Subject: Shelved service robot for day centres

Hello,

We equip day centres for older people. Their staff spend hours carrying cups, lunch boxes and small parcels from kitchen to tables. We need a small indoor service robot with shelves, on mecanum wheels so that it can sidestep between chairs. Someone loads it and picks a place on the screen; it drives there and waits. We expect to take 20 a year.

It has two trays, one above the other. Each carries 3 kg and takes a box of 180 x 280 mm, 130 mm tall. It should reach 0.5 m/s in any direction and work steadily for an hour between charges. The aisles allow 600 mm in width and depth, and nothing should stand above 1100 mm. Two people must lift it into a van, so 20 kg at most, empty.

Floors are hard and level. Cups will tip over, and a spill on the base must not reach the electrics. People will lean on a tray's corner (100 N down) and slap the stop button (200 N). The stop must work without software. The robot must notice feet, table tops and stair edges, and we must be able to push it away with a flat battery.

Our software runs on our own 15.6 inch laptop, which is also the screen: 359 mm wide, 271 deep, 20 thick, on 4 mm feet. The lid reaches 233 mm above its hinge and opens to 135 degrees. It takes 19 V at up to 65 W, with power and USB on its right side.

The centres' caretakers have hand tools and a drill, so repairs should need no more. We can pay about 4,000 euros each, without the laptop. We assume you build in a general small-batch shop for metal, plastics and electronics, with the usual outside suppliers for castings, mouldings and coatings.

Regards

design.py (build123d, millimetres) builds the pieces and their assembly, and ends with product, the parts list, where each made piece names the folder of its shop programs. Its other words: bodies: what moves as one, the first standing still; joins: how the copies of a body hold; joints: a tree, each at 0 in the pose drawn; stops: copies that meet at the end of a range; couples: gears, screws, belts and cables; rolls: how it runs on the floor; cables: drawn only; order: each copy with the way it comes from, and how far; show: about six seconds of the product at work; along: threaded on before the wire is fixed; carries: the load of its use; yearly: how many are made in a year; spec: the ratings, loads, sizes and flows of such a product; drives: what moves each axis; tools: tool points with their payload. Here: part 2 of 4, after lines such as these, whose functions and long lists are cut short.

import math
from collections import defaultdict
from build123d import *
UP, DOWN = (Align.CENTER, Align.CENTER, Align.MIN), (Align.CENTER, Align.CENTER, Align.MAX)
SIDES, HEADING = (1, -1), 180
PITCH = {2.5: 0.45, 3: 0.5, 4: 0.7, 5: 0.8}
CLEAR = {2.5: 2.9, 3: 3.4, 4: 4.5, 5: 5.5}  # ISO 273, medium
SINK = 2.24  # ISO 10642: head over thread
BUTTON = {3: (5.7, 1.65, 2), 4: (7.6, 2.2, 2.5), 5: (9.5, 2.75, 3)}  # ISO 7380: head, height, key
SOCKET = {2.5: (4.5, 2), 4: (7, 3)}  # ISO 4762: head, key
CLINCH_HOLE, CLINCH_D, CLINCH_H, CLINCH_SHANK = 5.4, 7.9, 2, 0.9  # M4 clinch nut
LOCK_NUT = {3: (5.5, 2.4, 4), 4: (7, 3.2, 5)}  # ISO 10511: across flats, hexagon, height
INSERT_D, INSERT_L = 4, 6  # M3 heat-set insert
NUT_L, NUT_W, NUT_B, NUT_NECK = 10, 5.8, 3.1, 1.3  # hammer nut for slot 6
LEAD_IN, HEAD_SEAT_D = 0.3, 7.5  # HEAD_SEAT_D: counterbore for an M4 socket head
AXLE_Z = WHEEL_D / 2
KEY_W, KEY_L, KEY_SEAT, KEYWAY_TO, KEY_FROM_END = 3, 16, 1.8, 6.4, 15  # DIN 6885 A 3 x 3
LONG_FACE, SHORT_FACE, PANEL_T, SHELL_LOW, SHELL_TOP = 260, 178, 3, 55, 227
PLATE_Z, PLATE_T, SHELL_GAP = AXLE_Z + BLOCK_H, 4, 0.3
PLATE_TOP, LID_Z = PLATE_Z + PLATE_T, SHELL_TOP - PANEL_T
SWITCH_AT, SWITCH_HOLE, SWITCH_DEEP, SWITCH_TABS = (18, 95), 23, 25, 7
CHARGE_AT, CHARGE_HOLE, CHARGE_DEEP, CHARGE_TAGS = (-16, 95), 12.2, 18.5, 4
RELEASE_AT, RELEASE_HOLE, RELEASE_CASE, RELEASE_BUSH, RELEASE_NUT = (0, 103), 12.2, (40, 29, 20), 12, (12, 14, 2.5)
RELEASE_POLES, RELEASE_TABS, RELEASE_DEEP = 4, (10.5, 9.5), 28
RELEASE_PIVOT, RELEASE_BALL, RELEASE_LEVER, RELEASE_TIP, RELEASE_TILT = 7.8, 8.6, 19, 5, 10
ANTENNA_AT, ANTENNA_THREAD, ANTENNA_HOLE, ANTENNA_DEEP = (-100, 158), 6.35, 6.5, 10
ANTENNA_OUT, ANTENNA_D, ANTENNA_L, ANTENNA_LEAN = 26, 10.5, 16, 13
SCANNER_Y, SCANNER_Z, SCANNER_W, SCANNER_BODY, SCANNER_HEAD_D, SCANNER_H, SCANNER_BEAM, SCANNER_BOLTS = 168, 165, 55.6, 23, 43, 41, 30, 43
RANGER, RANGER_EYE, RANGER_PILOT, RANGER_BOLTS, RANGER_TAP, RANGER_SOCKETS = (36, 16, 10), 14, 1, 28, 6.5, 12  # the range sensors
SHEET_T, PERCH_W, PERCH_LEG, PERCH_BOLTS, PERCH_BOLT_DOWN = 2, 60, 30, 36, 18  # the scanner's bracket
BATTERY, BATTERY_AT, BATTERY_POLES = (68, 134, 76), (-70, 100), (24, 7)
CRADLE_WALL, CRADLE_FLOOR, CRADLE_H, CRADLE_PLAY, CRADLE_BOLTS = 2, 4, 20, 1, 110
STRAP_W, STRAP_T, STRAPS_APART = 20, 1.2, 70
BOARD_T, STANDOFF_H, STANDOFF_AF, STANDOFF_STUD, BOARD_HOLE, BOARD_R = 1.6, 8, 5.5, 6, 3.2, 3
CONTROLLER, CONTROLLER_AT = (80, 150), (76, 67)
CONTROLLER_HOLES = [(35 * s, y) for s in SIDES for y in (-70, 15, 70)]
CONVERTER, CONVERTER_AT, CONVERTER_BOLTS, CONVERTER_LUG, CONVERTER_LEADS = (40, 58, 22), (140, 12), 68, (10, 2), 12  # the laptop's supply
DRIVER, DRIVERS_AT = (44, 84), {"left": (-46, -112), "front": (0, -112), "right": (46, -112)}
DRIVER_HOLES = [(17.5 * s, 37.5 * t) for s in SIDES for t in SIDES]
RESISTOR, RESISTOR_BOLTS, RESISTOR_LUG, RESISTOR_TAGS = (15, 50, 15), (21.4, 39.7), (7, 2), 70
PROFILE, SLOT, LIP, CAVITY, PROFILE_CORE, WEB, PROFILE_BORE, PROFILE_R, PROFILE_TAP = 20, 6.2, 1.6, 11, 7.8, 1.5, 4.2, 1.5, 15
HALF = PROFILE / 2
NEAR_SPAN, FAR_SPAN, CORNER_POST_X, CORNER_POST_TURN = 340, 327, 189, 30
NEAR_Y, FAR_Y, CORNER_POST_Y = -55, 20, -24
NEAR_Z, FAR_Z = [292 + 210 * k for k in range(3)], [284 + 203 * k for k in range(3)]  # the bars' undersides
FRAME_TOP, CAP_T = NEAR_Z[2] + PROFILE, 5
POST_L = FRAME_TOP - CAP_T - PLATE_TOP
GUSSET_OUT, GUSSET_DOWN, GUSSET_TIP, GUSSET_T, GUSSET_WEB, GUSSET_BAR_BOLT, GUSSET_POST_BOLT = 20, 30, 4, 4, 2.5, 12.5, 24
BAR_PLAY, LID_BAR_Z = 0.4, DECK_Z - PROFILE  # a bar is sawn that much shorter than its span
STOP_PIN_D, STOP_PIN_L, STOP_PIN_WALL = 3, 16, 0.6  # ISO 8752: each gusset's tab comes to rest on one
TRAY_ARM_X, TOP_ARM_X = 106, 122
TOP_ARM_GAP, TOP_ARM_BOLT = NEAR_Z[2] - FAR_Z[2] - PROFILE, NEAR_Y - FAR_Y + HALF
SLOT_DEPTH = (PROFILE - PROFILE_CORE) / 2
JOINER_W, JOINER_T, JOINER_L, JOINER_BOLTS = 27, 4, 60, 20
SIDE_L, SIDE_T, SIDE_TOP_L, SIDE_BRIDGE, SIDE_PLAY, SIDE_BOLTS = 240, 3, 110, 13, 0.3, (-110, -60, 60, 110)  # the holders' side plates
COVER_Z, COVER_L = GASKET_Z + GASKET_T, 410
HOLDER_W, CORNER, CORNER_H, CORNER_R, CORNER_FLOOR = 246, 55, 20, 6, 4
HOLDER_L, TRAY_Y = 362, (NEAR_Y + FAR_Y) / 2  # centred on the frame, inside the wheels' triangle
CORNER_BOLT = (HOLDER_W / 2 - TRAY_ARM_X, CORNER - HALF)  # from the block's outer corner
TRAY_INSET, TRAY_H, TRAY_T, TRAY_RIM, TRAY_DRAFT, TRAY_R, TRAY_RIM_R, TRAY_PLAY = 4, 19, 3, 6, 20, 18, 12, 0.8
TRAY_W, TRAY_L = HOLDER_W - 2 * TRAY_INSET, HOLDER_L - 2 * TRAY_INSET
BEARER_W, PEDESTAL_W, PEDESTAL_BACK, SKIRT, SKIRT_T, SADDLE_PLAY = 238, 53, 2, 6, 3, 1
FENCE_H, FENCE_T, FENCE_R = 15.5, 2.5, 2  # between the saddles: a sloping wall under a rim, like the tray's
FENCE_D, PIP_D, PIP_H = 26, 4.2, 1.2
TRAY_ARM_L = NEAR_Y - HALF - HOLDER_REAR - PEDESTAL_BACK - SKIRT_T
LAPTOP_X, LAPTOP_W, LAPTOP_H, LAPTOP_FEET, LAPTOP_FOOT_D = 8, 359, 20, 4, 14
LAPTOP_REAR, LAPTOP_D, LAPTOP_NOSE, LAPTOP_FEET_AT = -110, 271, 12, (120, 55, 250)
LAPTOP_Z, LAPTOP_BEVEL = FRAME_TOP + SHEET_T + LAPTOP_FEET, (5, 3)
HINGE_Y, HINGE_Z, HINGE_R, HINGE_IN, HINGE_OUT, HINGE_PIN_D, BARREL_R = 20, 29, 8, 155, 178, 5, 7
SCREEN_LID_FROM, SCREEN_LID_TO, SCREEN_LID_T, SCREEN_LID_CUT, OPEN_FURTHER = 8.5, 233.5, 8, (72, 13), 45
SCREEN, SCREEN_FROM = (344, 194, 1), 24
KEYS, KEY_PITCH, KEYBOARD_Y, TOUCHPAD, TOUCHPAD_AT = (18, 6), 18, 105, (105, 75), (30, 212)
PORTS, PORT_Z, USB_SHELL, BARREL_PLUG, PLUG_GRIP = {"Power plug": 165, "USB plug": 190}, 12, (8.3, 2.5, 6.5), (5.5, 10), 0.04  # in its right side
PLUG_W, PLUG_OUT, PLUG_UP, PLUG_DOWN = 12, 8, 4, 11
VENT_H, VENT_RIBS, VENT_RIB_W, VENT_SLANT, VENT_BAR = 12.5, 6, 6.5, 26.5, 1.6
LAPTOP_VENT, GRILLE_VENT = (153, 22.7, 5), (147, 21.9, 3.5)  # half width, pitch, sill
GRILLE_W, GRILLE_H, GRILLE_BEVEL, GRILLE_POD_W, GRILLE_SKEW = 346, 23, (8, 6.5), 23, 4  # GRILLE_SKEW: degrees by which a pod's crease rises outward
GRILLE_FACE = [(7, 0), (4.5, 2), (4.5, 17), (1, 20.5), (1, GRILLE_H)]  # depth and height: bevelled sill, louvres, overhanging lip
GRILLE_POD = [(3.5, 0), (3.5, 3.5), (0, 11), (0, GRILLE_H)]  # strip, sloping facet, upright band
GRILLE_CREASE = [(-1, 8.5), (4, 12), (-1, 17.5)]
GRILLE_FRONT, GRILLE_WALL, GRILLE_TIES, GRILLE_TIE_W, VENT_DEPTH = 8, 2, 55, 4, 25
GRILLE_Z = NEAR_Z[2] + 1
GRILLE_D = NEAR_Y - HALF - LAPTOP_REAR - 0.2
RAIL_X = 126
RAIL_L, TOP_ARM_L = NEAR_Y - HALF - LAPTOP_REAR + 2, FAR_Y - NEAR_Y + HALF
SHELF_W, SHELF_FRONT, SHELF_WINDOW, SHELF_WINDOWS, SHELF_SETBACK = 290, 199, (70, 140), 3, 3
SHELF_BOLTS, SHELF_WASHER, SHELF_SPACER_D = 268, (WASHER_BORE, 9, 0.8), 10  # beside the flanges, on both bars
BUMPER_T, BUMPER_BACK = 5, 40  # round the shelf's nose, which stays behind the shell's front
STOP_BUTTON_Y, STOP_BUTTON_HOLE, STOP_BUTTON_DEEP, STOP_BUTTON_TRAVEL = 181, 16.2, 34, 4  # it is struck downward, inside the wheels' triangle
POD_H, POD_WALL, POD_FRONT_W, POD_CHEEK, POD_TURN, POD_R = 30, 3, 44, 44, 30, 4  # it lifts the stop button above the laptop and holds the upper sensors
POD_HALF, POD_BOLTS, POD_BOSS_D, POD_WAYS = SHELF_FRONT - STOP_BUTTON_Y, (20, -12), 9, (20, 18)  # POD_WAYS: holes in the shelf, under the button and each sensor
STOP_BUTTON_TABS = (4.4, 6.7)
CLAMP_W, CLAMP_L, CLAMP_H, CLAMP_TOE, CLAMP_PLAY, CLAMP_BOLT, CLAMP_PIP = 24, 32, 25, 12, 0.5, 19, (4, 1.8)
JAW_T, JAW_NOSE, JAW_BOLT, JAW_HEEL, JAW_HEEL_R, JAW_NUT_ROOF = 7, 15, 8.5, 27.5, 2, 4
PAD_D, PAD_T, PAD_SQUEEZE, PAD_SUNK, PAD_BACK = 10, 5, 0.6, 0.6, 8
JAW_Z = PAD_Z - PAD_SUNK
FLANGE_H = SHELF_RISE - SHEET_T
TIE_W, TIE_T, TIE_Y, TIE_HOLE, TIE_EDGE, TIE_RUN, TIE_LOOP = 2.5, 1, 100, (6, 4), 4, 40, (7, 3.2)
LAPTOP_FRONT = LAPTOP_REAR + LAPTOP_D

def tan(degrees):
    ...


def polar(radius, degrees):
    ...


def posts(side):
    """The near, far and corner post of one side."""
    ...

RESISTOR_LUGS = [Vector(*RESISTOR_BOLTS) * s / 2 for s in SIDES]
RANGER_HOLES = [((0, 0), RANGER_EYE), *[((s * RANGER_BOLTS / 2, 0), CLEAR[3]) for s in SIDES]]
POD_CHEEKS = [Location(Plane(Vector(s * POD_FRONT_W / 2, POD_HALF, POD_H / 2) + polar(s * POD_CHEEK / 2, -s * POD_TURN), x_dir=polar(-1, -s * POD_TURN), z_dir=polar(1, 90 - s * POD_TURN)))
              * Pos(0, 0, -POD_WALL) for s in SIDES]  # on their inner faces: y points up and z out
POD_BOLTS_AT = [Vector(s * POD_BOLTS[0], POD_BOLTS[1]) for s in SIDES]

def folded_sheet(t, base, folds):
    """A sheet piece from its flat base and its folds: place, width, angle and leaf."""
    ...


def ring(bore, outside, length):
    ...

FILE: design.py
def make_battery_cradle():
    wide, long = (size + 2 * CRADLE_PLAY for size in BATTERY[:2])
    with BuildPart() as cradle:
        with BuildSketch():
            RectangleRounded(wide + 2 * CRADLE_WALL, long + 2 * CRADLE_WALL, 6)
        extrude(amount=CRADLE_H)
        with BuildSketch(Plane.XY.offset(CRADLE_FLOOR)):
            RectangleRounded(wide, long, 6 - CRADLE_WALL)
        extrude(amount=CRADLE_H, mode=Mode.SUBTRACT)
        with GridLocations(0, STRAPS_APART, 1, 2):  # each strap passes under the floor and up through the walls
            Box(2 * wide, STRAP_W + 1, STRAP_T + 0.2, align=UP, mode=Mode.SUBTRACT)
            with Locations(*[(s * (BATTERY[0] / 2 + CRADLE_WALL), 0) for s in SIDES]):
                Box(2 * CRADLE_WALL, STRAP_W + 1, CRADLE_H, align=UP, mode=Mode.SUBTRACT)
        with BuildSketch():
            RectangleRounded(wide - 20, STRAPS_APART - STRAP_W - 16, 5)
        extrude(amount=CRADLE_FLOOR, mode=Mode.SUBTRACT)
        with Locations(*[(0, s * CRADLE_BOLTS / 2, CRADLE_FLOOR) for s in SIDES]):
            CounterSinkHole(CLEAR[4] / 2, SINK * 4 / 2, counter_sink_angle=90)
    return cradle.part


def make_board(size, holes):
    with BuildPart() as board:
        with BuildSketch():
            RectangleRounded(*size, BOARD_R)
            with Locations(*holes):
                Circle(BOARD_HOLE / 2, mode=Mode.SUBTRACT)
        extrude(amount=BOARD_T)
    return board.part


def make_controller_board():
    return make_board(CONTROLLER, CONTROLLER_HOLES)


def make_driver_board():
    return make_board(DRIVER, DRIVER_HOLES)


# ---------------------------------------------------------------- Frame


def profile_section():
    floor, lip, skew = PROFILE_CORE / 2, HALF - LIP, WEB / math.sqrt(2)
    half = [(HALF, SLOT / 2), (lip, SLOT / 2), (lip, CAVITY / 2), (CAVITY / 2 + skew, CAVITY / 2), (floor, floor - skew)]
    with BuildSketch() as section:
        RectangleRounded(PROFILE, PROFILE, PROFILE_R)
        with PolarLocations(0, 4):
            Polygon(*half, *[(x, -y) for x, y in half[::-1]], align=None, mode=Mode.SUBTRACT)
        Circle(PROFILE_BORE / 2, mode=Mode.SUBTRACT)
    return section.sketch


def stop_pin_height(bar_z):
    return bar_z - GUSSET_DOWN - STOP_PIN_D / 2


def make_post(bars=()):
    """It is drilled through its core for a stop pin under each of those bars."""
    with BuildPart() as post:
        extrude(profile_section(), amount=POST_L)
        with Locations((0, 0, 0), (0, 0, POST_L)):
            Cylinder(5 / 2, 2 * PROFILE_TAP, mode=Mode.SUBTRACT)
        for z in bars:
            with Locations(Pos(0, 0, stop_pin_height(z) - PLATE_TOP) * Rot(0, 90, 0)):
                Cylinder(STOP_PIN_D / 2, PROFILE, mode=Mode.SUBTRACT)
    return post.part


def make_near_post():
    return make_post([LID_BAR_Z, *NEAR_Z])


def make_far_post():
    return make_post([LID_BAR_Z, *FAR_Z])


def make_bar(span, holes=()):
    with BuildPart() as bar:
        extrude(Plane.YZ * profile_section(), amount=(span - BAR_PLAY) / 2, both=True)
        for x in holes:
            with Locations(Pos(x, 0) * Rot(90, 0, 0)):
                Hole(CLEAR[5] / 2)
    return bar.part


def make_near_bar():
    return make_bar(NEAR_SPAN)


def make_far_bar():
    return make_bar(FAR_SPAN)


def make_tray_bar():
    return make_bar(FAR_SPAN, (TRAY_ARM_X, -TRAY_ARM_X))


def make_rail_bar():
    return make_bar(NEAR_SPAN, (RAIL_X, -RAIL_X))


def make_tapped_arm(length):
    """It runs from a bar's face, at y = 0, toward -y."""
    with BuildPart() as arm:
        extrude(Plane.XZ * profile_section(), amount=length)
        with Locations(Rot(90, 0, 0)):
            Cylinder(5 / 2, PROFILE_TAP, align=UP, mode=Mode.SUBTRACT)
    return arm.part


def make_tray_arm():
    return make_tapped_arm(TRAY_ARM_L)


def make_top_arm():
    """It runs from the far bar's face, at y = 0, toward -y and passes under the near bar."""
    with BuildPart() as arm:
        extrude(Plane.XZ * profile_section(), amount=TOP_ARM_L)
        with Locations(Pos(0, TOP_ARM_BOLT, -HALF) * Rot(180, 0, 0)):
            CounterBoreHole(CLEAR[4] / 2, HEAD_SEAT_D / 2, SLOT_DEPTH)
    return arm.part


def make_side_plate(level):
    """It is threaded on the near bar, sits on the far bar and carries a tray arm at each end. The arms' middle line is y = 0."""
    seat, wide = NEAR_Z[level] - FAR_Z[level] + HALF, PROFILE + SIDE_PLAY
    half = [(SIDE_L / 2, -HALF), (SIDE_L / 2, HALF), (SIDE_TOP_L / 2, seat + SIDE_BRIDGE)]
    with BuildPart() as plate:
        with BuildSketch() as outline:
            Polygon(*half, *[(-x, y) for x, y in half[::-1]], align=None)
            fillet(outline.vertices(), 4)
            for y, top, high in ((NEAR_Y, seat, wide), (FAR_Y, HALF, 2 * PROFILE)):
                with Locations((y - TRAY_Y, top)):
                    RectangleRounded(wide, high, PROFILE_R, align=(Align.CENTER, Align.MAX), mode=Mode.SUBTRACT)
            with Locations(*[(x, 0) for x in SIDE_BOLTS]):
                Circle(CLEAR[5] / 2, mode=Mode.SUBTRACT)
        extrude(amount=SIDE_T)
    return plate.part


def make_lower_side_plate():
    return make_side_plate(0)


def make_upper_side_plate():
    return make_side_plate(1)


def make_joining_plate():
    with BuildPart() as plate:
        with BuildSketch():
            RectangleRounded(JOINER_W, JOINER_L, 2)
        extrude(amount=JOINER_T)
        with Locations((0, 0, JOINER_T)):
            with GridLocations(0, JOINER_BOLTS, 1, 3):
                CounterSinkHole(CLEAR[4] / 2, SINK * 4 / 2, counter_sink_angle=90)
    return plate.part


def make_right_post_cap():
    """It ties the three posts of a side together; its origin is on the robot's middle line."""
    near, far, corner = posts(1)
    h = HALF - SHELL_GAP
    rim = [near * Pos(-h, h), near * Pos(-h, -h), near * Pos(h, -h), corner * Pos(h, -h), corner * Pos(h, h), far * Pos(h, h), far * Pos(-h, h), far * Pos(-h, -h)]
    with BuildPart() as cap:
        with BuildSketch() as outline:
            Polygon(*[at.position for at in rim], align=None)
            fillet(outline.vertices(), PROFILE_R)
        extrude(amount=CAP_T)
        with Locations(*[Pos(0, 0, CAP_T) * at for at in (near, far, corner)]):
            CounterSinkHole(CLEAR[5] / 2, SINK * 5 / 2, counter_sink_angle=90)
    return cap.part


def make_left_post_cap():
    right = make_right_post_cap()
    with BuildPart() as cap:
        add(right)
        mirror(about=Plane.YZ, mode=Mode.REPLACE)
    return cap.part


def make_gusset():
    """The origin is the corner between a post, at -x, and the bar above."""
    slope = GUSSET_OUT - GUSSET_TIP
    with BuildPart() as gusset:
        with BuildSketch(Plane.XZ):
            Polygon((0, 0), (0, -GUSSET_DOWN), (GUSSET_TIP, -GUSSET_DOWN), (GUSSET_OUT, slope - GUSSET_DOWN), (GUSSET_OUT, 0), align=None)
        extrude(amount=HALF, both=True)
        with Locations((GUSSET_T, 0, -GUSSET_T)):
            Box(GUSSET_OUT, PROFILE - 2 * GUSSET_WEB, GUSSET_DOWN, align=(Align.MIN, Align.CENTER, Align.MAX), mode=Mode.SUBTRACT)
        with Locations((GUSSET_OUT - 1.5, 0, 0), (0, 0, 1.5 - GUSSET_DOWN)):
            Box(3, NUT_W, 3)  # tabs that locate it in the slots
        with Locations(Pos(GUSSET_BAR_BOLT, 0), Pos(0, 0, -GUSSET_POST_BOLT) * Rot(0, 90, 0)):
            Cylinder(CLEAR[5] / 2, 2 * GUSSET_T, mode=Mode.SUBTRACT)
    return gusset.part


def make_slot_cover():
    """Its face lies on y = 0 and its barbed legs snap behind the slot's lips."""
    leg = SLOT / 2 - 0.05
    half = [(4, 0.8), (4, 0), (leg, 0), (leg, -LIP), (leg + 0.4, -LIP), (leg - 0.1, -LIP - 1), (leg - 0.6, -LIP - 1), (leg - 0.6, 0)]
    with BuildPart() as cover:
        with BuildSketch():
            Polygon(*half[::-1], *[(-x, y) for x, y in half], align=None)
        extrude(amount=COVER_L)
    return cover.part


# ---------------------------------------------------------------- Trays


def tray_bowl(inset):
    """The tray's sloping body, smaller all round by inset, from its floor up to the rim's top."""
    shrink = inset / math.cos(math.radians(TRAY_DRAFT)) - TRAY_T * tan(TRAY_DRAFT)
    with BuildPart() as bowl:
        with BuildSketch(Plane.XY.offset(TRAY_H)):
            RectangleRounded(TRAY_W - 2 * (TRAY_RIM + shrink), TRAY_L - 2 * (TRAY_RIM + shrink), TRAY_R - shrink)
        extrude(amount=max(inset, 0) - TRAY_H, taper=TRAY_DRAFT)
        fillet(bowl.edges().group_by(Axis.Z)[0], 2 * TRAY_T - inset)
    return bowl.part


def make_tray():
    def brim(z):
        return tray.faces().filter_by(Plane.XY).filter_by(lambda f: abs(f.center().Z - z) < 0.01)[0].inner_wires()[0].edges()

    with BuildPart() as tray:
        with BuildSketch(Plane.XY.offset(TRAY_H)):
            RectangleRounded(TRAY_W, TRAY_L, TRAY_RIM_R)
        extrude(amount=-TRAY_T)
        add(tray_bowl(0))
        fillet(brim(TRAY_H - TRAY_T), TRAY_T)
        add(tray_bowl(TRAY_T), mode=Mode.SUBTRACT)
        fillet(brim(TRAY_H), 2 * TRAY_T)
    return tray.part


def make_corner_block():
    """The origin is its outer corner; it is the same both ways from there, so one block serves all four corners."""
    top = CORNER_H - TRAY_PLAY  # the tray stands on the floor, with its rim clear
    with BuildPart() as block:
        with BuildSketch() as plan:
            Rectangle(CORNER, CORNER, align=Align.MIN)
            fillet(plan.vertices().sort_by_distance((0, 0))[0], CORNER_R)
        extrude(amount=top)
        with Locations((TRAY_W / 2 + TRAY_INSET, TRAY_L / 2 + TRAY_INSET, CORNER_FLOOR)):
            add(tray_bowl(-TRAY_PLAY), mode=Mode.SUBTRACT)
        inside = block.edges().group_by(Axis.Z)[-1].filter_by(lambda e: CORNER_R < min(e.center().X, e.center().Y) and max(e.center().X, e.center().Y) < CORNER - 1)
        fillet(inside, TRAY_T)
        with Locations((*CORNER_BOLT, CORNER_FLOOR), (*CORNER_BOLT[::-1], CORNER_FLOOR)):
            Cylinder(SINK * 4 / 2, CORNER_H, align=UP, mode=Mode.SUBTRACT)
            CounterSinkHole(CLEAR[4] / 2, SINK * 4 / 2, counter_sink_angle=90)
    return block.part


def bearer_height(level):
    """From the arms' top to the corner blocks, whose floor is level with the near bar's top."""
    return NEAR_Z[level] - FAR_Z[level] - CORNER_FLOOR


def make_bearer(level):
    """The holder's end is at y = 0 and the arms' top at z = 0. Its saddles sit on the arms' ends, and its fence guards the tray's end."""
    height, under = bearer_height(level), FENCE_H - TRAY_T
    neck = Vector(PEDESTAL_BACK + TRAY_RIM, under)
    slope, wall = Vector(tan(TRAY_DRAFT), -1), Vector(FENCE_T / math.cos(math.radians(TRAY_DRAFT)), 0)
    bends = [neck, neck + slope * under, neck + wall + slope * (under - FENCE_T), neck + wall - slope * TRAY_T]
    with BuildPart() as bearer:
        with BuildSketch(Plane.XY.offset(-SKIRT)) as plan:
            with Locations(((BEARER_W - PEDESTAL_W) / 2, PEDESTAL_BACK)):
                Rectangle(PEDESTAL_W, CORNER - PEDESTAL_BACK, align=(Align.CENTER, Align.MIN))
            fillet(plan.vertices().group_by(Axis.Y)[0].sort_by(Axis.X)[-1], SKIRT_T)
        extrude(amount=height + SKIRT)
        with Locations((TRAY_ARM_X, PEDESTAL_BACK + SKIRT_T - SADDLE_PLAY / 2, 0)):
            Box(PROFILE + SADDLE_PLAY, CORNER, SKIRT, align=(Align.CENTER, Align.MIN, Align.MAX), mode=Mode.SUBTRACT)
        with Locations((TRAY_ARM_X, CORNER_BOLT[1])):
            Hole(CLEAR[4] / 2)
        with Locations((HOLDER_W / 2 - CORNER_BOLT[1], CORNER_BOLT[0], height)):
            Cylinder(PIP_D / 2, PIP_H, align=UP)  # clocks the corner block by its spare hole
        with BuildSketch(Plane.YZ) as fence:
            Polygon((PEDESTAL_BACK, FENCE_H), (PEDESTAL_BACK, under), *bends[:2], (FENCE_D, 0), (FENCE_D, FENCE_T), *bends[2:], align=None)
            fillet([fence.vertices().sort_by_distance(at)[0] for at in bends], FENCE_R)
        extrude(amount=BEARER_W / 2 - PEDESTAL_W)
        mirror(about=Plane.YZ)
    return bearer.part


def make_lower_bearer():
    return make_bearer(0)


def make_upper_bearer():
    return make_bearer(1)


# ---------------------------------------------------------------- Laptop and stand


def vent_openings(half_width, pitch, sill):
    """A row of chevron louvres that meet in a V, on a sill."""
    run, top = VENT_H / tan(VENT_SLANT), sill + VENT_H
    with BuildSketch() as vents:
        Polygon((0, sill), (half_width, sill), (half_width - 3, top), (0, top), align=None)
        ribs = [(k * pitch - run / 2, k * pitch + run / 2, VENT_RIB_W) for k in range(1, VENT_RIBS + 1)]
        for low, high, wide in ribs + [(-2.5, VENT_H - 2.5, VENT_BAR), (half_width - 1, half_width - 12, VENT_BAR)]:
            Polygon((low - wide / 2, sill), (low + wide / 2, sill), (high + wide / 2, top), (high - wide / 2, top), align=None, mode=Mode.SUBTRACT)
        low, high, middle = half_width - 14, half_width - 6.5, sill + VENT_H / 2  # a short strut makes a V with the last bar
        Polygon((low - VENT_BAR / 2, sill), (low + VENT_BAR / 2, sill), (high + VENT_BAR / 2, middle), (high - VENT_BAR / 2, middle), align=None, mode=Mode.SUBTRACT)
        mirror(about=Plane.YZ)
    return vents.sketch


def pod_creases(width, sill):
    """The room of the V-shaped crease across each end of a vent row."""
    with BuildPart() as creases:
        with BuildSketch(Plane.YZ.offset(width / 2 - GRILLE_POD_W)):
            Polygon((0, sill), (4, sill + 7), (0, sill + 10.5), align=None)
        extrude(amount=GRILLE_POD_W)
        mirror(about=Plane.YZ)
    return creases.part


def make_vent_grille():
    """It sits astride the two rails, with its louvres sunk between two faceted pods. Air enters by them and turns up into the laptop's underside."""
    half, (bevel_x, bevel_z), pod = GRILLE_W / 2, GRILLE_BEVEL, GRILLE_W / 2 - GRILLE_POD_W
    rails = [(s * RAIL_X - LAPTOP_X, GRILLE_D / 2) for s in SIDES]

    def hull(top):
        with BuildSketch() as section:
            Polygon((bevel_x - half, 0), (half - bevel_x, 0), (half, bevel_z), (half, top), (-half, top), (-half, bevel_z), align=None)
        return section.sketch

    with BuildPart() as grille:
        for face, start, width in ((GRILLE_FACE, 0, pod), (GRILLE_POD, pod, GRILLE_POD_W)):
            with BuildSketch(Plane.YZ.offset(start)):
                Polygon((GRILLE_D, 0), (GRILLE_D, GRILLE_H), *face[::-1], align=None)
            extrude(amount=width)
        with BuildSketch(Plane(Pos(pod, 0) * Rot(0, -GRILLE_SKEW, 0) * Plane.YZ.location)):
            Polygon(*GRILLE_CREASE, align=None)
        extrude(amount=GRILLE_POD_W + GRILLE_WALL, mode=Mode.SUBTRACT)
        with BuildSketch():
            Polygon((half - 3, 0), (half, 0), (half, 3), align=None)
        extrude(amount=GRILLE_H, mode=Mode.SUBTRACT)
        mirror(about=Plane.YZ)
        extrude(Plane.XZ * hull(GRILLE_H), amount=GRILLE_D, dir=(0, 1, 0), mode=Mode.INTERSECT)
        with BuildSketch(Plane.XZ.offset(-GRILLE_FRONT)):
            add(hull(2 * GRILLE_H))
            offset(amount=-GRILLE_WALL)
            with Locations(*[(x, 0) for x, _ in rails]):
                Rectangle(PROFILE + SADDLE_PLAY + 2 * GRILLE_WALL, 4 * GRILLE_H, mode=Mode.SUBTRACT)
            with Locations((0, GRILLE_H)):
                with GridLocations(GRILLE_TIES, 0, 3, 1):
                    Rectangle(GRILLE_TIE_W, 2 * GRILLE_TIE_W, mode=Mode.SUBTRACT)
        extrude(amount=GRILLE_D - GRILLE_FRONT - GRILLE_WALL, dir=(0, 1, 0), mode=Mode.SUBTRACT)
        extrude(Plane.XZ * vent_openings(*GRILLE_VENT), amount=GRILLE_FRONT, dir=(0, 1, 0), mode=Mode.SUBTRACT)
        with Locations(*rails):
            Box(PROFILE + SADDLE_PLAY, GRILLE_D, FRAME_TOP - GRILLE_Z, align=UP, mode=Mode.SUBTRACT)
        with Locations(*[(*at, GRILLE_H) for at in rails]):
            CounterSinkHole(CLEAR[4] / 2, SINK * 4 / 2, counter_sink_angle=90)
    return grille.part


def make_grille_rail():
    return make_tapped_arm(RAIL_L)

def laptop_shelf_sheet():
    """Its side flanges stand on the far bar, and it is screwed to both bars right beside them. Its nose carries the stop button's pod."""
    edge, nose = SHELF_W / 2 - 2 * SHEET_T, SHELF_FRONT - 2 * SHEET_T
    rear, front, narrow = NEAR_Y + HALF + SHEET_T, nose - SHELF_SETBACK, edge - SHELF_SETBACK
    with BuildSketch() as top:
        for half, y0, y1 in ((SHELF_W / 2, NEAR_Y - HALF, rear), (edge, rear, front), (narrow, front, nose)):
            with Locations((0, (y0 + y1) / 2)):
                Rectangle(2 * half, y1 - y0)
        fillet(top.vertices().group_by(Axis.Y)[0], 4)
        with Locations(*[(s * SHELF_W / 2, rear - SHELF_SETBACK / 2) for s in SIDES]):
            SlotCenterToCenter(4 * SHEET_T, SHELF_SETBACK, mode=Mode.SUBTRACT)  # bend reliefs
        with Locations((0, LAPTOP_REAR + LAPTOP_D * 0.6)):
            with GridLocations(SHELF_WINDOW[0] + 8, 0, SHELF_WINDOWS, 1):
                RectangleRounded(*SHELF_WINDOW, 10, mode=Mode.SUBTRACT)
        with Locations(*[(s * SHELF_BOLTS / 2, y) for s in SIDES for y in (NEAR_Y, FAR_Y)], *[(s * LAPTOP_FEET_AT[0], LAPTOP_FRONT - PAD_BACK) for s in SIDES]):
            Circle(CLEAR[4] / 2, mode=Mode.SUBTRACT)
        with Locations(*[(s * LAPTOP_FEET_AT[0], LAPTOP_FRONT + CLAMP_BOLT) for s in SIDES]):
            Circle(CLINCH_HOLE / 2, mode=Mode.SUBTRACT)
        with Locations((0, STOP_BUTTON_Y)):
            Circle(POD_WAYS[0] / 2, mode=Mode.SUBTRACT)
            with Locations(*[tuple((cheek * Pos(0, 0, -RANGER[2] / 2)).position)[:2] for cheek in POD_CHEEKS]):
                Circle(POD_WAYS[1] / 2, mode=Mode.SUBTRACT)
            with Locations(*POD_BOLTS_AT):
                Circle(CLEAR[3] / 2, mode=Mode.SUBTRACT)

    def flange(length, ties=()):
        with BuildSketch() as leaf:
            Rectangle(length, FLANGE_H, align=(Align.CENTER, Align.MIN))
            fillet(leaf.vertices().group_by(Axis.Y)[-1], 4)
            for x in ties:
                with Locations((x, FLANGE_H - TIE_EDGE)):
                    RectangleRounded(*TIE_HOLE, 1, align=(Align.CENTER, Align.MAX), mode=Mode.SUBTRACT)
        return length, 90, leaf.sketch

    middle = (front + rear) / 2
    return SHEET_T, top.sketch, [(Pos(0, nose), *flange(2 * narrow)), (Pos(edge, middle) * Rot(0, 0, -90), *flange(front - rear)),
                                 (Pos(-edge, middle) * Rot(0, 0, 90), *flange(front - rear, [TIE_Y - middle]))]


def make_laptop_shelf():
    return folded_sheet(*laptop_shelf_sheet())


def make_stop_pod():
    """The origin is under the stop button, on the shelf. Each cheek has a range sensor behind it."""
    cheek = Vector(POD_FRONT_W / 2, POD_HALF) + polar(POD_CHEEK, -POD_TURN)
    half = [(cheek.X, -POD_HALF), (cheek.X, cheek.Y), (POD_FRONT_W / 2, POD_HALF)]
    with BuildSketch() as plan:
        Polygon(*half, *[(-x, y) for x, y in half[::-1]], align=None)
        fillet(plan.vertices(), POD_R)
    with BuildPart() as pod:
        extrude(plan.sketch, amount=POD_H)
        fillet(pod.edges().group_by(Axis.Z)[-1], POD_WALL)
        with BuildSketch():
            add(plan.sketch)
            offset(amount=-POD_WALL)
            with Locations(*POD_BOLTS_AT):
                Circle(POD_BOSS_D / 2, mode=Mode.SUBTRACT)
        extrude(amount=POD_H - POD_WALL, mode=Mode.SUBTRACT)
        with Locations((0, 0, POD_H)):
            Hole(STOP_BUTTON_HOLE / 2)
        with Locations(*POD_BOLTS_AT):
            Cylinder(INSERT_D / 2, INSERT_L + 1.5, align=UP, mode=Mode.SUBTRACT)
        for at, d in RANGER_HOLES:
            with Locations(*[face * Pos(at) for face in POD_CHEEKS]):
                Cylinder(d / 2, POD_WALL, align=UP, mode=Mode.SUBTRACT)
    return pod.part


def make_nose_bumper():
    """As stuck on the shelf's apron, at y = 0, and flanges. It closes the corners between them."""
    r = 2 * SHEET_T + SHELF_SETBACK
    with BuildPart() as bumper:
        with BuildSketch():
            with Locations((0, -BUMPER_BACK)):
                RectangleRounded(SHELF_W + 2 * BUMPER_T, 2 * (BUMPER_BACK + BUMPER_T), r + BUMPER_T)
                RectangleRounded(SHELF_W, 2 * BUMPER_BACK, r, mode=Mode.SUBTRACT)
                Rectangle(2 * SHELF_W, 2 * BUMPER_BACK, align=(Align.CENTER, Align.MAX), mode=Mode.SUBTRACT)
        extrude(amount=FLANGE_H)
    return bumper.part


def make_laptop_clamp():
    """The laptop's front edge is at y = 0. The laptop stands on the tongue, with its foot in the tongue's hole."""
    foot, across = LAPTOP_FEET_AT[2] - LAPTOP_D, LOCK_NUT[4][0] + 0.3
    with BuildPart() as clamp:
        with BuildSketch():
            with Locations((0, CLAMP_L)):
                RectangleRounded(CLAMP_W, CLAMP_L - foot + CLAMP_TOE, 3, align=(Align.CENTER, Align.MAX))
            with Locations((0, foot)):
                Circle(LAPTOP_FOOT_D / 2 + CLAMP_PLAY, mode=Mode.SUBTRACT)
        extrude(amount=LAPTOP_FEET)
        with BuildSketch():
            with Locations((0, CLAMP_L)):
                RectangleRounded(CLAMP_W, CLAMP_L - CLAMP_PLAY, 3, align=(Align.CENTER, Align.MAX))
        extrude(amount=CLAMP_H)
        with Locations((0, -PAD_BACK)):
            Cylinder(CLAMP_PIP[0] / 2, CLAMP_PIP[1], align=DOWN)  # clocks it on the shelf
        with Locations((0, CLAMP_BOLT, CLAMP_H)):
            CounterBoreHole(CLEAR[4] / 2, BUTTON[4][0] / 2 + CLAMP_PLAY, CLAMP_H - LAPTOP_FEET)
        with Locations((0, JAW_BOLT, CLAMP_H)):
            Hole(CLEAR[4] / 2)
        with Locations((-0.6 * across, JAW_BOLT, CLAMP_H - JAW_NUT_ROOF)):
            Box(CLAMP_W, across, LOCK_NUT[4][2] + CLAMP_PLAY, align=(Align.MIN, Align.CENTER, Align.MAX), mode=Mode.SUBTRACT)  # the jaw's lock nut slides in
        with Locations((0, JAW_HEEL, CLAMP_H)):
            Box(CLAMP_W, 2 * JAW_HEEL_R + CLAMP_PLAY, 2 * JAW_HEEL_R, mode=Mode.SUBTRACT)  # for the jaw's heel
    return clamp.part


def make_clamp_jaw():
    """It rocks on its heel, so that its screw closes it on a laptop up to 2 mm thinner or thicker. Its underside is z = 0."""
    with BuildPart() as jaw:
        with BuildSketch(Plane.YZ) as side:
            with Locations((-JAW_NOSE, 0)):
                Rectangle(JAW_NOSE + CLAMP_L, JAW_T, align=Align.MIN)
            fillet(side.vertices().group_by(Axis.Y)[-1], 3)
            with Locations((JAW_HEEL, CLAMP_H - JAW_Z)):
                Circle(JAW_HEEL_R)
                Rectangle(2 * JAW_HEEL_R, JAW_Z - CLAMP_H, align=(Align.CENTER, Align.MIN))
        extrude(amount=CLAMP_W / 2, both=True)
        with Locations((0, -PAD_BACK)):
            Cylinder(PAD_D / 2 + 0.25, PAD_SUNK, align=UP, mode=Mode.SUBTRACT)
        with Locations((0, JAW_BOLT, JAW_T)):
            Hole(CLEAR[4] / 2)
    return jaw.part


def port(name):
    """On the laptop's side, with y out of it."""
    return Pos(LAPTOP_W / 2, PORTS[name], PORT_Z) * Rot(0, 0, -90)


def make_laptop_base():
    """The origin is the middle of its rear lower edge."""
    half, (bevel_x, bevel_z) = LAPTOP_W / 2, LAPTOP_BEVEL
    with BuildPart() as base:
        with BuildSketch() as plan:
            Rectangle(LAPTOP_W, LAPTOP_D, align=(Align.CENTER, Align.MIN))
            chamfer(plan.vertices().group_by(Axis.Y)[-1], LAPTOP_NOSE)
            chamfer(plan.vertices().group_by(Axis.Y)[0], 3)
        extrude(amount=LAPTOP_H)
        with BuildSketch(Plane.XZ):
            Polygon((bevel_x - half, 0), (half - bevel_x, 0), (half, bevel_z), (half, LAPTOP_H), (-half, LAPTOP_H), (-half, bevel_z), align=None)
        extrude(amount=-LAPTOP_D, mode=Mode.INTERSECT)
        extrude(Plane.XZ * vent_openings(*LAPTOP_VENT), amount=VENT_DEPTH, dir=(0, 1, 0), mode=Mode.SUBTRACT)
        add(pod_creases(LAPTOP_W, LAPTOP_VENT[2]), mode=Mode.SUBTRACT)
        with BuildSketch(Plane.YZ.offset(HINGE_IN), Plane.YZ.offset(-HINGE_OUT)):
            with Locations((HINGE_Y, HINGE_Z)):
                Circle(HINGE_R)
                Rectangle(2 * HINGE_R, HINGE_Z - LAPTOP_H, align=(Align.CENTER, Align.MAX))
        extrude(amount=HINGE_OUT - HINGE_IN)
        with Locations(Pos(0, HINGE_Y, HINGE_Z) * Rot(0, 90, 0)):
            Cylinder(HINGE_PIN_D / 2, HINGE_IN + HINGE_OUT, mode=Mode.SUBTRACT)
        with BuildSketch(Plane.XY.offset(LAPTOP_H)):
            with Locations((0, KEYBOARD_Y)):
                RectangleRounded(KEYS[0] * KEY_PITCH + 3, KEYS[1] * KEY_PITCH + 3, 3)
                with GridLocations(KEY_PITCH, KEY_PITCH, *KEYS):
                    Rectangle(KEY_PITCH - 3, KEY_PITCH - 3, mode=Mode.SUBTRACT)
            with Locations(TOUCHPAD_AT):
                RectangleRounded(*TOUCHPAD, 4)
                RectangleRounded(TOUCHPAD[0] - 2, TOUCHPAD[1] - 2, 3, mode=Mode.SUBTRACT)
        extrude(amount=-1.5, mode=Mode.SUBTRACT)
        with Locations(*[(s * LAPTOP_FEET_AT[0], y) for s in SIDES for y in LAPTOP_FEET_AT[1:]]):
            Cylinder(LAPTOP_FOOT_D / 2, LAPTOP_FEET, align=DOWN)
        with BuildSketch(Plane(port("USB plug") * Rot(90, 0, 0))):
            SlotOverall(*[size - PLUG_GRIP for size in USB_SHELL[:2]])  # USB-C
        extrude(amount=USB_SHELL[2] + 0.5, mode=Mode.SUBTRACT)
        with Locations(port("Power plug") * Rot(90, 0, 0)):
            Hole((BARREL_PLUG[0] - PLUG_GRIP) / 2, BARREL_PLUG[1] + 0.5)  # 19 V, for a 5.5 x 1.7 barrel plug
    return base.part


def make_laptop_lid():
    """The origin is on the hinge; it stands upright with the screen toward +y."""
    half, (cut_x, cut_z) = LAPTOP_W / 2, SCREEN_LID_CUT
    heel = -(HINGE_Z - LAPTOP_H) / math.sin(math.radians(OPEN_FURTHER))  # this ridge meets the base when the lid is wide open
    with BuildPart() as lid:
        with BuildSketch(Plane.XZ):
            Polygon((-half, SCREEN_LID_FROM), (half, SCREEN_LID_FROM), (half, SCREEN_LID_TO - cut_z), (half - cut_x, SCREEN_LID_TO), (cut_x - half, SCREEN_LID_TO), (-half, SCREEN_LID_TO - cut_z), align=None)
        extrude(amount=-SCREEN_LID_T)
        with BuildSketch(Plane.YZ):
            Circle(BARREL_R)
            Polygon((heel, 0), (heel + 1.5, -1.5 * tan(OPEN_FURTHER)), (0, -BARREL_R / 2), (BARREL_R, 0), (SCREEN_LID_T, SCREEN_LID_FROM), (0, SCREEN_LID_FROM), align=None)
        extrude(amount=HINGE_IN - 4, both=True)
        with Locations(Rot(0, 90, 0)):
            Cylinder(BARREL_R - 1, 2 * HINGE_IN - 0.2)
            Cylinder(HINGE_PIN_D / 2, HINGE_IN + HINGE_OUT - 1)
        with Locations((0, SCREEN_LID_T, SCREEN_FROM)):
            Box(SCREEN[0], SCREEN[2], SCREEN[1], align=(Align.CENTER, Align.MAX, Align.MIN), mode=Mode.SUBTRACT)
        with Locations(*[(s * (half - cut_x), SCREEN_LID_T, SCREEN_LID_TO - cut_z / 2) for s in SIDES]):
            Box(14, HINGE_Z - LAPTOP_H - SCREEN_LID_T, 3, align=(Align.CENTER, Align.MIN, Align.CENTER))  # bumpers
        with Locations(Pos(0, SCREEN_LID_T, SCREEN_LID_TO - cut_z / 2) * Rot(90, 0, 0)):
            Cylinder(2, 2, mode=Mode.SUBTRACT)  # camera
    return lid.part


def make_laptop_screen():
    with BuildPart() as screen:
        with Locations((0, SCREEN_LID_T, SCREEN_FROM)):
            Box(SCREEN[0], SCREEN[2], SCREEN[1], align=(Align.CENTER, Align.MAX, Align.MIN))
    return screen.part


# ---------------------------------------------------------------- Bought electrics


def make_battery():
    with BuildPart() as battery:
        with BuildSketch():
            RectangleRounded(*BATTERY[:2], 8)
        extrude(amount=BATTERY[2])
        fillet(battery.edges().group_by(Axis.Z)[-1], 2)
        with Locations(*[(BATTERY_POLES[0], s * BATTERY_POLES[1] / 2, BATTERY[2]) for s in SIDES]):
            Cylinder(2.5, 3, align=UP)  # sleeves of its two leads
    return battery.part


def make_battery_strap():
    height = CRADLE_FLOOR + BATTERY[2] - STRAP_T - 0.2
    with BuildPart() as strap:
        with BuildSketch(Plane.XZ) as loop:
            Rectangle(BATTERY[0] + 2 * STRAP_T, height + 2 * STRAP_T)
            fillet(loop.vertices().group_by(Axis.Y)[-1], 2 + STRAP_T)
            inside = Rectangle(BATTERY[0], height, mode=Mode.PRIVATE)
            add(inside.face().fillet_2d(2, inside.vertices().group_by(Axis.Y)[-1]), mode=Mode.SUBTRACT)
        extrude(amount=STRAP_W / 2, both=True)
    return strap.part


def make_scanner():
    with BuildPart() as scanner:
        with BuildSketch():
            RectangleRounded(SCANNER_W, SCANNER_W, 8)
        extrude(amount=SCANNER_BODY)
        Cylinder(SCANNER_HEAD_D / 2, SCANNER_H, align=UP)
        fillet(scanner.edges().group_by(Axis.Z)[-1], 2)
        with Locations((0, 0, SCANNER_BEAM - 4)):
            add(ring(SCANNER_HEAD_D - 1.5, SCANNER_W, 8), mode=Mode.SUBTRACT)  # window
        with GridLocations(SCANNER_BOLTS, SCANNER_BOLTS, 2, 2):
            Cylinder(2.5 / 2, 5, align=UP, mode=Mode.SUBTRACT)
    return scanner.part


def make_range_sensor():
    """Its face lies on z = 0, with the rim of its window as a pilot; its two keyed sockets face -y."""
    wide, high, deep = RANGER
    with BuildPart() as sensor:
        with BuildSketch():
            RectangleRounded(wide, high, 2)
        extrude(amount=-deep)
        Cylinder(RANGER_EYE / 2 - SHELL_GAP, RANGER_PILOT, align=UP)
        chamfer(sensor.edges().group_by(Axis.Z)[-1], LEAD_IN)
        with Locations((0, 0, RANGER_PILOT)):
            Box(8, 5, 1, mode=Mode.SUBTRACT)  # window
        with GridLocations(RANGER_BOLTS, 0, 2, 1):
            Cylinder(3 / 2, RANGER_TAP, align=DOWN, mode=Mode.SUBTRACT)
        with Locations(*[(s * RANGER_SOCKETS / 2, -high / 2, -deep / 2) for s in SIDES]):
            Box(8, 2, 4, mode=Mode.SUBTRACT)
    return sensor.part


def make_brake_resistor():
    """A ribbed aluminium case with two lugs, and a solder tag at each end."""
    wide, long, high = RESISTOR
    with BuildPart() as resistor:
        with BuildSketch(Plane.XZ) as section:
            Rectangle(wide, high, align=(Align.CENTER, Align.MIN))
            chamfer(section.vertices().group_by(Axis.Y)[-1], 2)
            with Locations((0, high / 2)):
                with GridLocations(wide, 3, 2, 3):
                    Rectangle(2, 1.2, mode=Mode.SUBTRACT)
        extrude(amount=long / 2, both=True)
        with BuildSketch():
            for lug in RESISTOR_LUGS:
                with Locations((lug.X / 2, lug.Y)):
                    SlotCenterToCenter(abs(lug.X), RESISTOR_LUG[0])
                with Locations(lug):
                    Circle(BOARD_HOLE / 2, mode=Mode.SUBTRACT)
        extrude(amount=RESISTOR_LUG[1])
        with Locations(Pos(0, 0, high / 2) * Rot(90, 0, 0)):
            Cylinder(wide / 3, long + 2)
            Box(1, 3, RESISTOR_TAGS)
    return resistor.part


def make_brake_release_body():
    """Its case seats behind the panel, at z = 0. Each pole has two tabs, one above the other."""
    with BuildPart() as body:
        Box(*RELEASE_CASE, align=DOWN)
        chamfer(body.edges().group_by(Axis.Z)[0], 1)
        Cylinder(RELEASE_NUT[0] / 2, RELEASE_BUSH, align=UP)
        chamfer(body.edges().group_by(Axis.Z)[-1], 0.8)
        with Locations((0, 0, RELEASE_PIVOT - RELEASE_BALL / 2 - 0.5)):
            Cylinder(RELEASE_BALL / 2 + 0.05, RELEASE_BUSH, align=UP, mode=Mode.SUBTRACT)
        with GridLocations(*RELEASE_TABS, RELEASE_POLES, 2):
            Box(6.3, 0.8, RELEASE_DEEP, align=DOWN)
    return body.part


def make_brake_release_lever():
    """It points down: the brakes are on."""
    with BuildPart() as lever:
        with Locations(Pos(0, 0, RELEASE_PIVOT) * Rot(RELEASE_TILT, 0, 0)):
            Sphere(RELEASE_BALL / 2)
            Cone(RELEASE_TIP / 2 - 0.5, RELEASE_TIP / 2 - 0.1, RELEASE_LEVER, align=UP)
            with Locations((0, 0, RELEASE_LEVER)):
                Sphere(RELEASE_TIP / 2)
    return lever.part


def make_antenna():
    """Its bulkhead socket seats on the panel at z = 0."""
    with BuildPart() as antenna:
        Cylinder(ANTENNA_THREAD / 2, ANTENNA_DEEP, align=DOWN)
        with BuildSketch():
            RegularPolygon(5, 6, major_radius=False)
        extrude(amount=3)
        Cylinder(3.5, ANTENNA_OUT, align=UP)
        with Locations(Pos(0, 0, ANTENNA_OUT) * Rot(ANTENNA_LEAN - 90, 0, 0) * Pos(0, 0, -4.5)):
            Cylinder(ANTENNA_D / 2, ANTENNA_L, align=UP)
    return antenna.part


def make_panel_nut(thread, across, height):
    with BuildPart() as nut:
        with BuildSketch():
            RegularPolygon(across / 2, 6, major_radius=False, rotation=30)
            Circle(thread / 2, mode=Mode.SUBTRACT)
        extrude(amount=-height)
    return nut.part


def make_charge_socket():
    with BuildPart() as socket:
        Cylinder(6, 14, align=DOWN)
        Cylinder(6.9, 2, align=UP)
        chamfer(socket.edges().group_by(Axis.Z)[-1], 0.5)
        with Locations((0, 0, 2)):
            Cylinder(3.15, 10, align=DOWN, mode=Mode.SUBTRACT)  # for a 5.5 x 2.5 barrel plug
        with Locations((0, 0, 1)):
            Cylinder(1.25, 9, align=DOWN)
        with GridLocations(2 * CHARGE_TAGS, 0, 2, 1):
            Box(0.4, 2.2, CHARGE_DEEP, align=DOWN)
    return socket.part


def make_switch_body():
    r = SWITCH_HOLE / 2 - 0.15
    with BuildPart() as body:
        Cylinder(13, 2.2, align=UP)
        fillet(body.edges().group_by(Axis.Z)[-1], 1.1)
        Cylinder(r, 17, align=DOWN)
        with BuildSketch(Plane.YZ):
            Polygon((r - 1, -PANEL_T), (r + 0.7, -PANEL_T), (r - 0.2, -16), (r - 1, -16), align=None)
            mirror(about=Plane.YZ)
        extrude(amount=2.5, both=True)  # sprung wings
        Sphere(9.8, mode=Mode.SUBTRACT)
        with Locations(*[(s * SWITCH_TABS / 2, 0, -16) for s in SIDES]):
            Box(0.8, 6.3, SWITCH_DEEP - 16, align=DOWN)
    return body.part


def make_switch_rocker():
    with BuildPart() as rocker:
        with Locations(Rot(10, 0, 0)):
            Sphere(9.6)
            with Locations((0, 0, -4.8)):
                Box(20, 20, 10, align=DOWN, mode=Mode.SUBTRACT)
            for side, align in ((1, Align.MIN), (-1, Align.MAX)):
                with Locations(Location((0, 0, 2), (side * 10, 0, 0))):
                    Box(30, 30, 20, align=(Align.CENTER, align, Align.MIN), mode=Mode.SUBTRACT)
    return rocker.part


def make_stop_button_body():
    with BuildPart() as body:
        Cylinder(10, 5, align=UP)
        fillet(body.edges().group_by(Axis.Z)[-1], 1.2)
        Cylinder(8, 9.5, align=DOWN)
        with Locations((0, 0, 5)):
            Cylinder(6.7, 10, mode=Mode.SUBTRACT)
    return body.part


def make_stop_button_head():
    with BuildPart() as head:
        with Locations((0, 0, 13)):
            Cylinder(15, 14, align=UP)
        fillet(head.edges().group_by(Axis.Z)[-1], 7)
        fillet(head.edges().group_by(Axis.Z)[0], 1.5)
        with Locations((0, 0, STOP_BUTTON_TRAVEL)):
            Cylinder(6.55, 20, align=UP)
    return head.part


def make_stop_button_contacts():
    with BuildPart() as contacts:
        with BuildSketch(Plane.XY.offset(-9.5)):
            RectangleRounded(20, 20, 2)
        extrude(amount=-6)
        with Locations((0, 0, -15.5)):
            with GridLocations(2 * STOP_BUTTON_TABS[0], 0, 2, 1):
                Box(8.5, 17.8, 12.5, align=DOWN)
            with GridLocations(2 * STOP_BUTTON_TABS[0], 2 * STOP_BUTTON_TABS[1], 2, 2):
                Box(2.8, 0.5, STOP_BUTTON_DEEP - 15.5, align=DOWN)
    return contacts.part


def plug_grip():
    """The moulded body of an angled plug, whose contacts point to -y and whose lead leaves downward."""
    with BuildPart() as grip:
        with BuildSketch(Plane.XY.offset(PLUG_UP)):
            RectangleRounded(PLUG_W, PLUG_OUT, 1.5, align=(Align.CENTER, Align.MIN))
        extrude(amount=-PLUG_UP - PLUG_DOWN)
    return grip.part


def make_usb_plug():
    with BuildPart() as plug:
        add(plug_grip())
        with BuildSketch(Plane.XZ):
            SlotOverall(*USB_SHELL[:2])
        extrude(amount=USB_SHELL[2])
    return plug.part


def make_power_plug():
    with BuildPart() as plug:
        add(plug_grip())
        with BuildSketch(Plane.XZ):
            Circle(BARREL_PLUG[0] / 2)
        extrude(amount=BARREL_PLUG[1])
    return plug.part


def make_laptop_converter():
    with BuildPart() as converter:
        with BuildSketch():
            RectangleRounded(*CONVERTER[:2], 3)
        extrude(amount=CONVERTER[2])
        with BuildSketch():
            SlotCenterToCenter(CONVERTER_BOLTS, CONVERTER_LUG[0], rotation=90)
            with GridLocations(0, CONVERTER_BOLTS, 1, 2):
                Circle(CLEAR[4] / 2, mode=Mode.SUBTRACT)
        extrude(amount=CONVERTER_LUG[1])
    return converter.part


def make_clamp_pad():
    with BuildPart() as pad:
        Cylinder(PAD_D / 2, PAD_T, align=DOWN)
        fillet(pad.edges().group_by(Axis.Z)[0], 1)
    return pad.part


def make_cable_tie():
    """It passes through a flange's hole and round the cables under its edge, which is at z = 0."""
    wide, deep, neck = TIE_LOOP[0] / 2, TIE_LOOP[1], SHEET_T / 2 + 0.1
    with BuildSketch() as room:
        Polygon((-wide, -deep), (wide, -deep), (wide, 0), (neck, TIE_EDGE), (-neck, TIE_EDGE), (-wide, 0), align=None)
        fillet(room.vertices().group_by(Axis.Y)[0], TIE_T)
    with BuildPart() as tie:
        with BuildSketch(Plane.XZ):
            offset(room.sketch, amount=TIE_T)
            add(room.sketch, mode=Mode.SUBTRACT)
        extrude(amount=TIE_W / 2, both=True)
        with Locations((wide, 0, -deep / 2)):
            Box(3.5, 4.5, 4.5, align=(Align.MIN, Align.CENTER, Align.CENTER))  # head
    return tie.part


# ---------------------------------------------------------------- Standard parts


def make_screw(head, d, length):
    """head: "button" (ISO 7380), "socket" (ISO 4762), "countersunk" (ISO 10642) or "set" (ISO 4026)."""
    r, tip = d / 2, 0.12 * d
    top, key = {"button": BUTTON.get(d, (0, 0, 0))[1:], "socket": (d, SOCKET.get(d, (0, 0))[1]), "countersunk": (0, d / 2 + 0.5), "set": (0, d / 2)}[head]
    with BuildPart() as screw:
        with BuildSketch(Plane.XZ):
            with BuildLine():
                neck = (r, -(SINK - 1) * r if head == "countersunk" else 0)
                Polyline((0, top), (0, -length), (r - tip, -length), (r, tip - length), neck)
                if head == "button":
                    rim = BUTTON[d][0] / 2
                    Polyline(neck, (rim, 0), (rim, 0.15 * top))
                    RadiusArc((rim, 0.15 * top), (0.4 * rim, top), -1.2 * rim)
                    Line((0.4 * rim, top), (0, top))
                elif head == "socket":
                    rim = SOCKET[d][0] / 2
                    Polyline(neck, (rim, 0), (rim, 0.9 * top), (0.9 * rim, top), (0, top))
                else:
                    Polyline(neck, *[(SINK * r, 0)] * (head == "countersunk"), (0, 0))
            make_face()
        revolve(axis=Axis.Z)
        with BuildSketch(Plane.XY.offset(top)):
            RegularPolygon(key / 2, 6, major_radius=False)
        extrude(amount=-0.45 * d, mode=Mode.SUBTRACT)
    return screw.part


def make_stud(d, length):
    with BuildPart() as stud:
        Cylinder(d / 2, length, align=DOWN)
        chamfer(stud.edges().filter_by(GeomType.CIRCLE), 0.12 * d)
    return stud.part


def make_hammer_nut(d):
    """Its shoulders bear under the slot's lips at z = 0; the slot runs along x."""
    with BuildPart() as nut:
        with BuildSketch() as plan:
            Rectangle(NUT_W, NUT_L)
            fillet([v for v in plan.vertices() if v.X * v.Y > 0], 0.45 * NUT_W)
        extrude(amount=-NUT_B)
        with BuildSketch(Plane.YZ) as end:
            Rectangle(NUT_L, NUT_B, align=(Align.CENTER, Align.MAX))
            chamfer(end.vertices().group_by(Axis.Y)[0], 1)
        extrude(amount=NUT_W / 2, both=True, mode=Mode.INTERSECT)
        with BuildSketch() as neck:
            Rectangle(NUT_W, NUT_W)
            fillet([v for v in neck.vertices() if v.X * v.Y > 0], 0.45 * NUT_W)
        extrude(amount=NUT_NECK)
        Hole(d / 2)
    return nut.part


def make_lock_nut(d):
    across, hexagon, height = LOCK_NUT[d]
    with BuildPart() as nut:
        with BuildSketch():
            RegularPolygon(across / 2, 6, major_radius=False)
        extrude(amount=hexagon)
        Cylinder(0.47 * across, height, align=UP)
        fillet(nut.edges().group_by(Axis.Z)[-1], d / 8)
        Hole(d / 2)
    return nut.part


def make_clinch_nut():
    with BuildPart() as nut:
        Cylinder(CLINCH_D / 2, CLINCH_H, align=UP)
        Cylinder(CLINCH_HOLE / 2, CLINCH_SHANK, align=DOWN)
        Hole(4 / 2)
    return nut.part


def make_insert():
    with BuildPart() as insert:
        Cylinder(INSERT_D / 2, INSERT_L, align=DOWN)
        Hole(3 / 2)
    return insert.part


def make_standoff(height):
    with BuildPart() as standoff:
        Cylinder(0.59 * STANDOFF_AF, height, align=UP)
        chamfer(standoff.edges().filter_by(GeomType.CIRCLE), 0.08 * STANDOFF_AF)
        with BuildSketch():
            RegularPolygon(STANDOFF_AF / 2, 6, major_radius=False, rotation=30)
        extrude(amount=height, mode=Mode.INTERSECT)
        with Locations((0, 0, height)):
            Cylinder(3 / 2, STANDOFF_STUD, align=DOWN, mode=Mode.SUBTRACT)
        Cylinder(3 / 2 - 0.65 * PITCH[3], 1.5 * PITCH[3], align=DOWN)  # undercut
        with Locations((0, 0, -1.5 * PITCH[3])):
            Cylinder(3 / 2, STANDOFF_STUD - 1.5 * PITCH[3], align=DOWN)
        chamfer(standoff.edges().group_by(Axis.Z)[0], 0.6 * PITCH[3])
    return standoff.part


def make_dowel(d, length):
    with BuildPart() as dowel:
        Cylinder(d / 2, length, align=UP)
        chamfer(dowel.edges().filter_by(GeomType.CIRCLE), d / 10)
    return dowel.part


def make_stop_pin():
    with BuildPart() as pin:
        add(ring(STOP_PIN_D - 2 * STOP_PIN_WALL, STOP_PIN_D, STOP_PIN_L))
        chamfer(pin.edges().filter_by(GeomType.CIRCLE).group_by(SortBy.RADIUS)[-1], LEAD_IN)
        Box(LEAD_IN, STOP_PIN_D, STOP_PIN_L, align=(Align.CENTER, Align.MIN, Align.MIN), mode=Mode.SUBTRACT)  # its slot
    return pin.part


def make_key():
    with BuildPart() as key:
        with BuildSketch(Plane.YZ):
            SlotOverall(KEY_L, KEY_W, rotation=90)
        extrude(amount=KEY_W)
    return key.part


# ---------------------------------------------------------------- Places, joins and order of assembly

PLACES, BODIES, JOINS, JOINTS, COUPLES, DRIVEN = defaultdict(list), defaultdict(list), [], [], [], []
ABOVE, BELOW, FLIP, KEY_DOWN = (0, 0, 1), (0, 0, -1), Rot(180, 0, 0), Rot(0, 0, 180)
ALONG_Y, ABOUT = Rot(0, 0, 90), Rot(0, 0, 180)
SCREWS = {}


def way(at, direction):
    """A direction of that place, in the robot's frame."""
    return list((at * Pos(direction)).position - at.position)


def spot(at, point=(0, 0, 0)):
    return list((at * Pos(point)).position)


def turned(vector):
    """A point or direction of the robot's frame, as the robot stands."""
    return [round(v, 5) for v in Vector(*vector).rotate(Axis.Z, HEADING)]


def copy(piece, at, body="chassis"):
    PLACES[piece].append(Rot(0, 0, HEADING) * at)
    BODIES[body].append(f"{piece}-{len(PLACES[piece])}")
    return BODIES[body][-1]


def step(steps, names, direction=ABOVE, travel=60, **more):
    steps.append({"put": names, "from": turned(direction), "travel": travel, **more})
    return names


def put(steps, piece, places, direction=ABOVE, travel=60, body="chassis", **more):
    return step(steps, [copy(piece, at, body) for at in places], direction, travel, **more)


def screw_in(steps, head, d, length, places, body="chassis", sunk=0):
    """Screws that are driven from one side."""
    piece = f"{head.capitalize()} screw M{d}x{length}"
    SCREWS[piece] = (head, d, length)
    return put(steps, piece, places, way(places[0], ABOVE), length + sunk + 5, body)


def slot_nuts(steps, d, places):
    """Each place is on a profile's face, with z out of it and x along the slot."""
    for at in places:
        put(steps, f"Hammer nut M{d}", [at * Pos(0, 0, -LIP)], way(at, ABOVE), 10, turn={"at": turned(spot(at)), "axis": turned(way(at, ABOVE)), "angle": 90})


def group(steps, name, inner, direction=ABOVE, travel=60, **more):
    steps.append({"group": name, "steps": inner})
    step(steps, ["@" + name], direction, travel, **more)


def join(how, to, *names):
    JOINS.extend([name, to, how] for name in names)


def joint(name, kind, on, at, axis=ABOVE, **more):
    JOINTS.append({"name": name, "type": kind, "on": on, "moves": name, "at": turned(spot(at)), "axis": turned(way(at, axis)), **more})


def drive_frame(angle):
    """z runs out along a wheel's shaft from the robot's middle, and x points up."""
    return Location(Plane((0, 0, AXLE_Z), x_dir=ABOVE, z_dir=polar(1, angle)))


def panel_frame(angle, out):
    """On a panel's inner face, at the middle of its lower edge: y points up and z out."""
    return Location(Plane(polar(out, angle) + (0, 0, SHELL_LOW), x_dir=polar(1, angle + 90), z_dir=polar(1, angle)))


def at_height(spots, z, turn=Location()):
    return [Pos(at.X, at.Y, z) * turn for at in spots]


def set_screws(steps, axis, flat, radius, d, length, body):
    """One bears on the shaft's flat and one on the round, square to it."""
    return [screw_in(steps, "set", d, length, [axis * Rot(0, 0, turn) * Pos(seat + length, 0) * Rot(0, 90, 0)], body)[0] for turn, seat in ((0, flat), (90, radius))]


def lock(part, screws):
    join("glue", part, *screws)  # medium threadlocker, which a key undoes
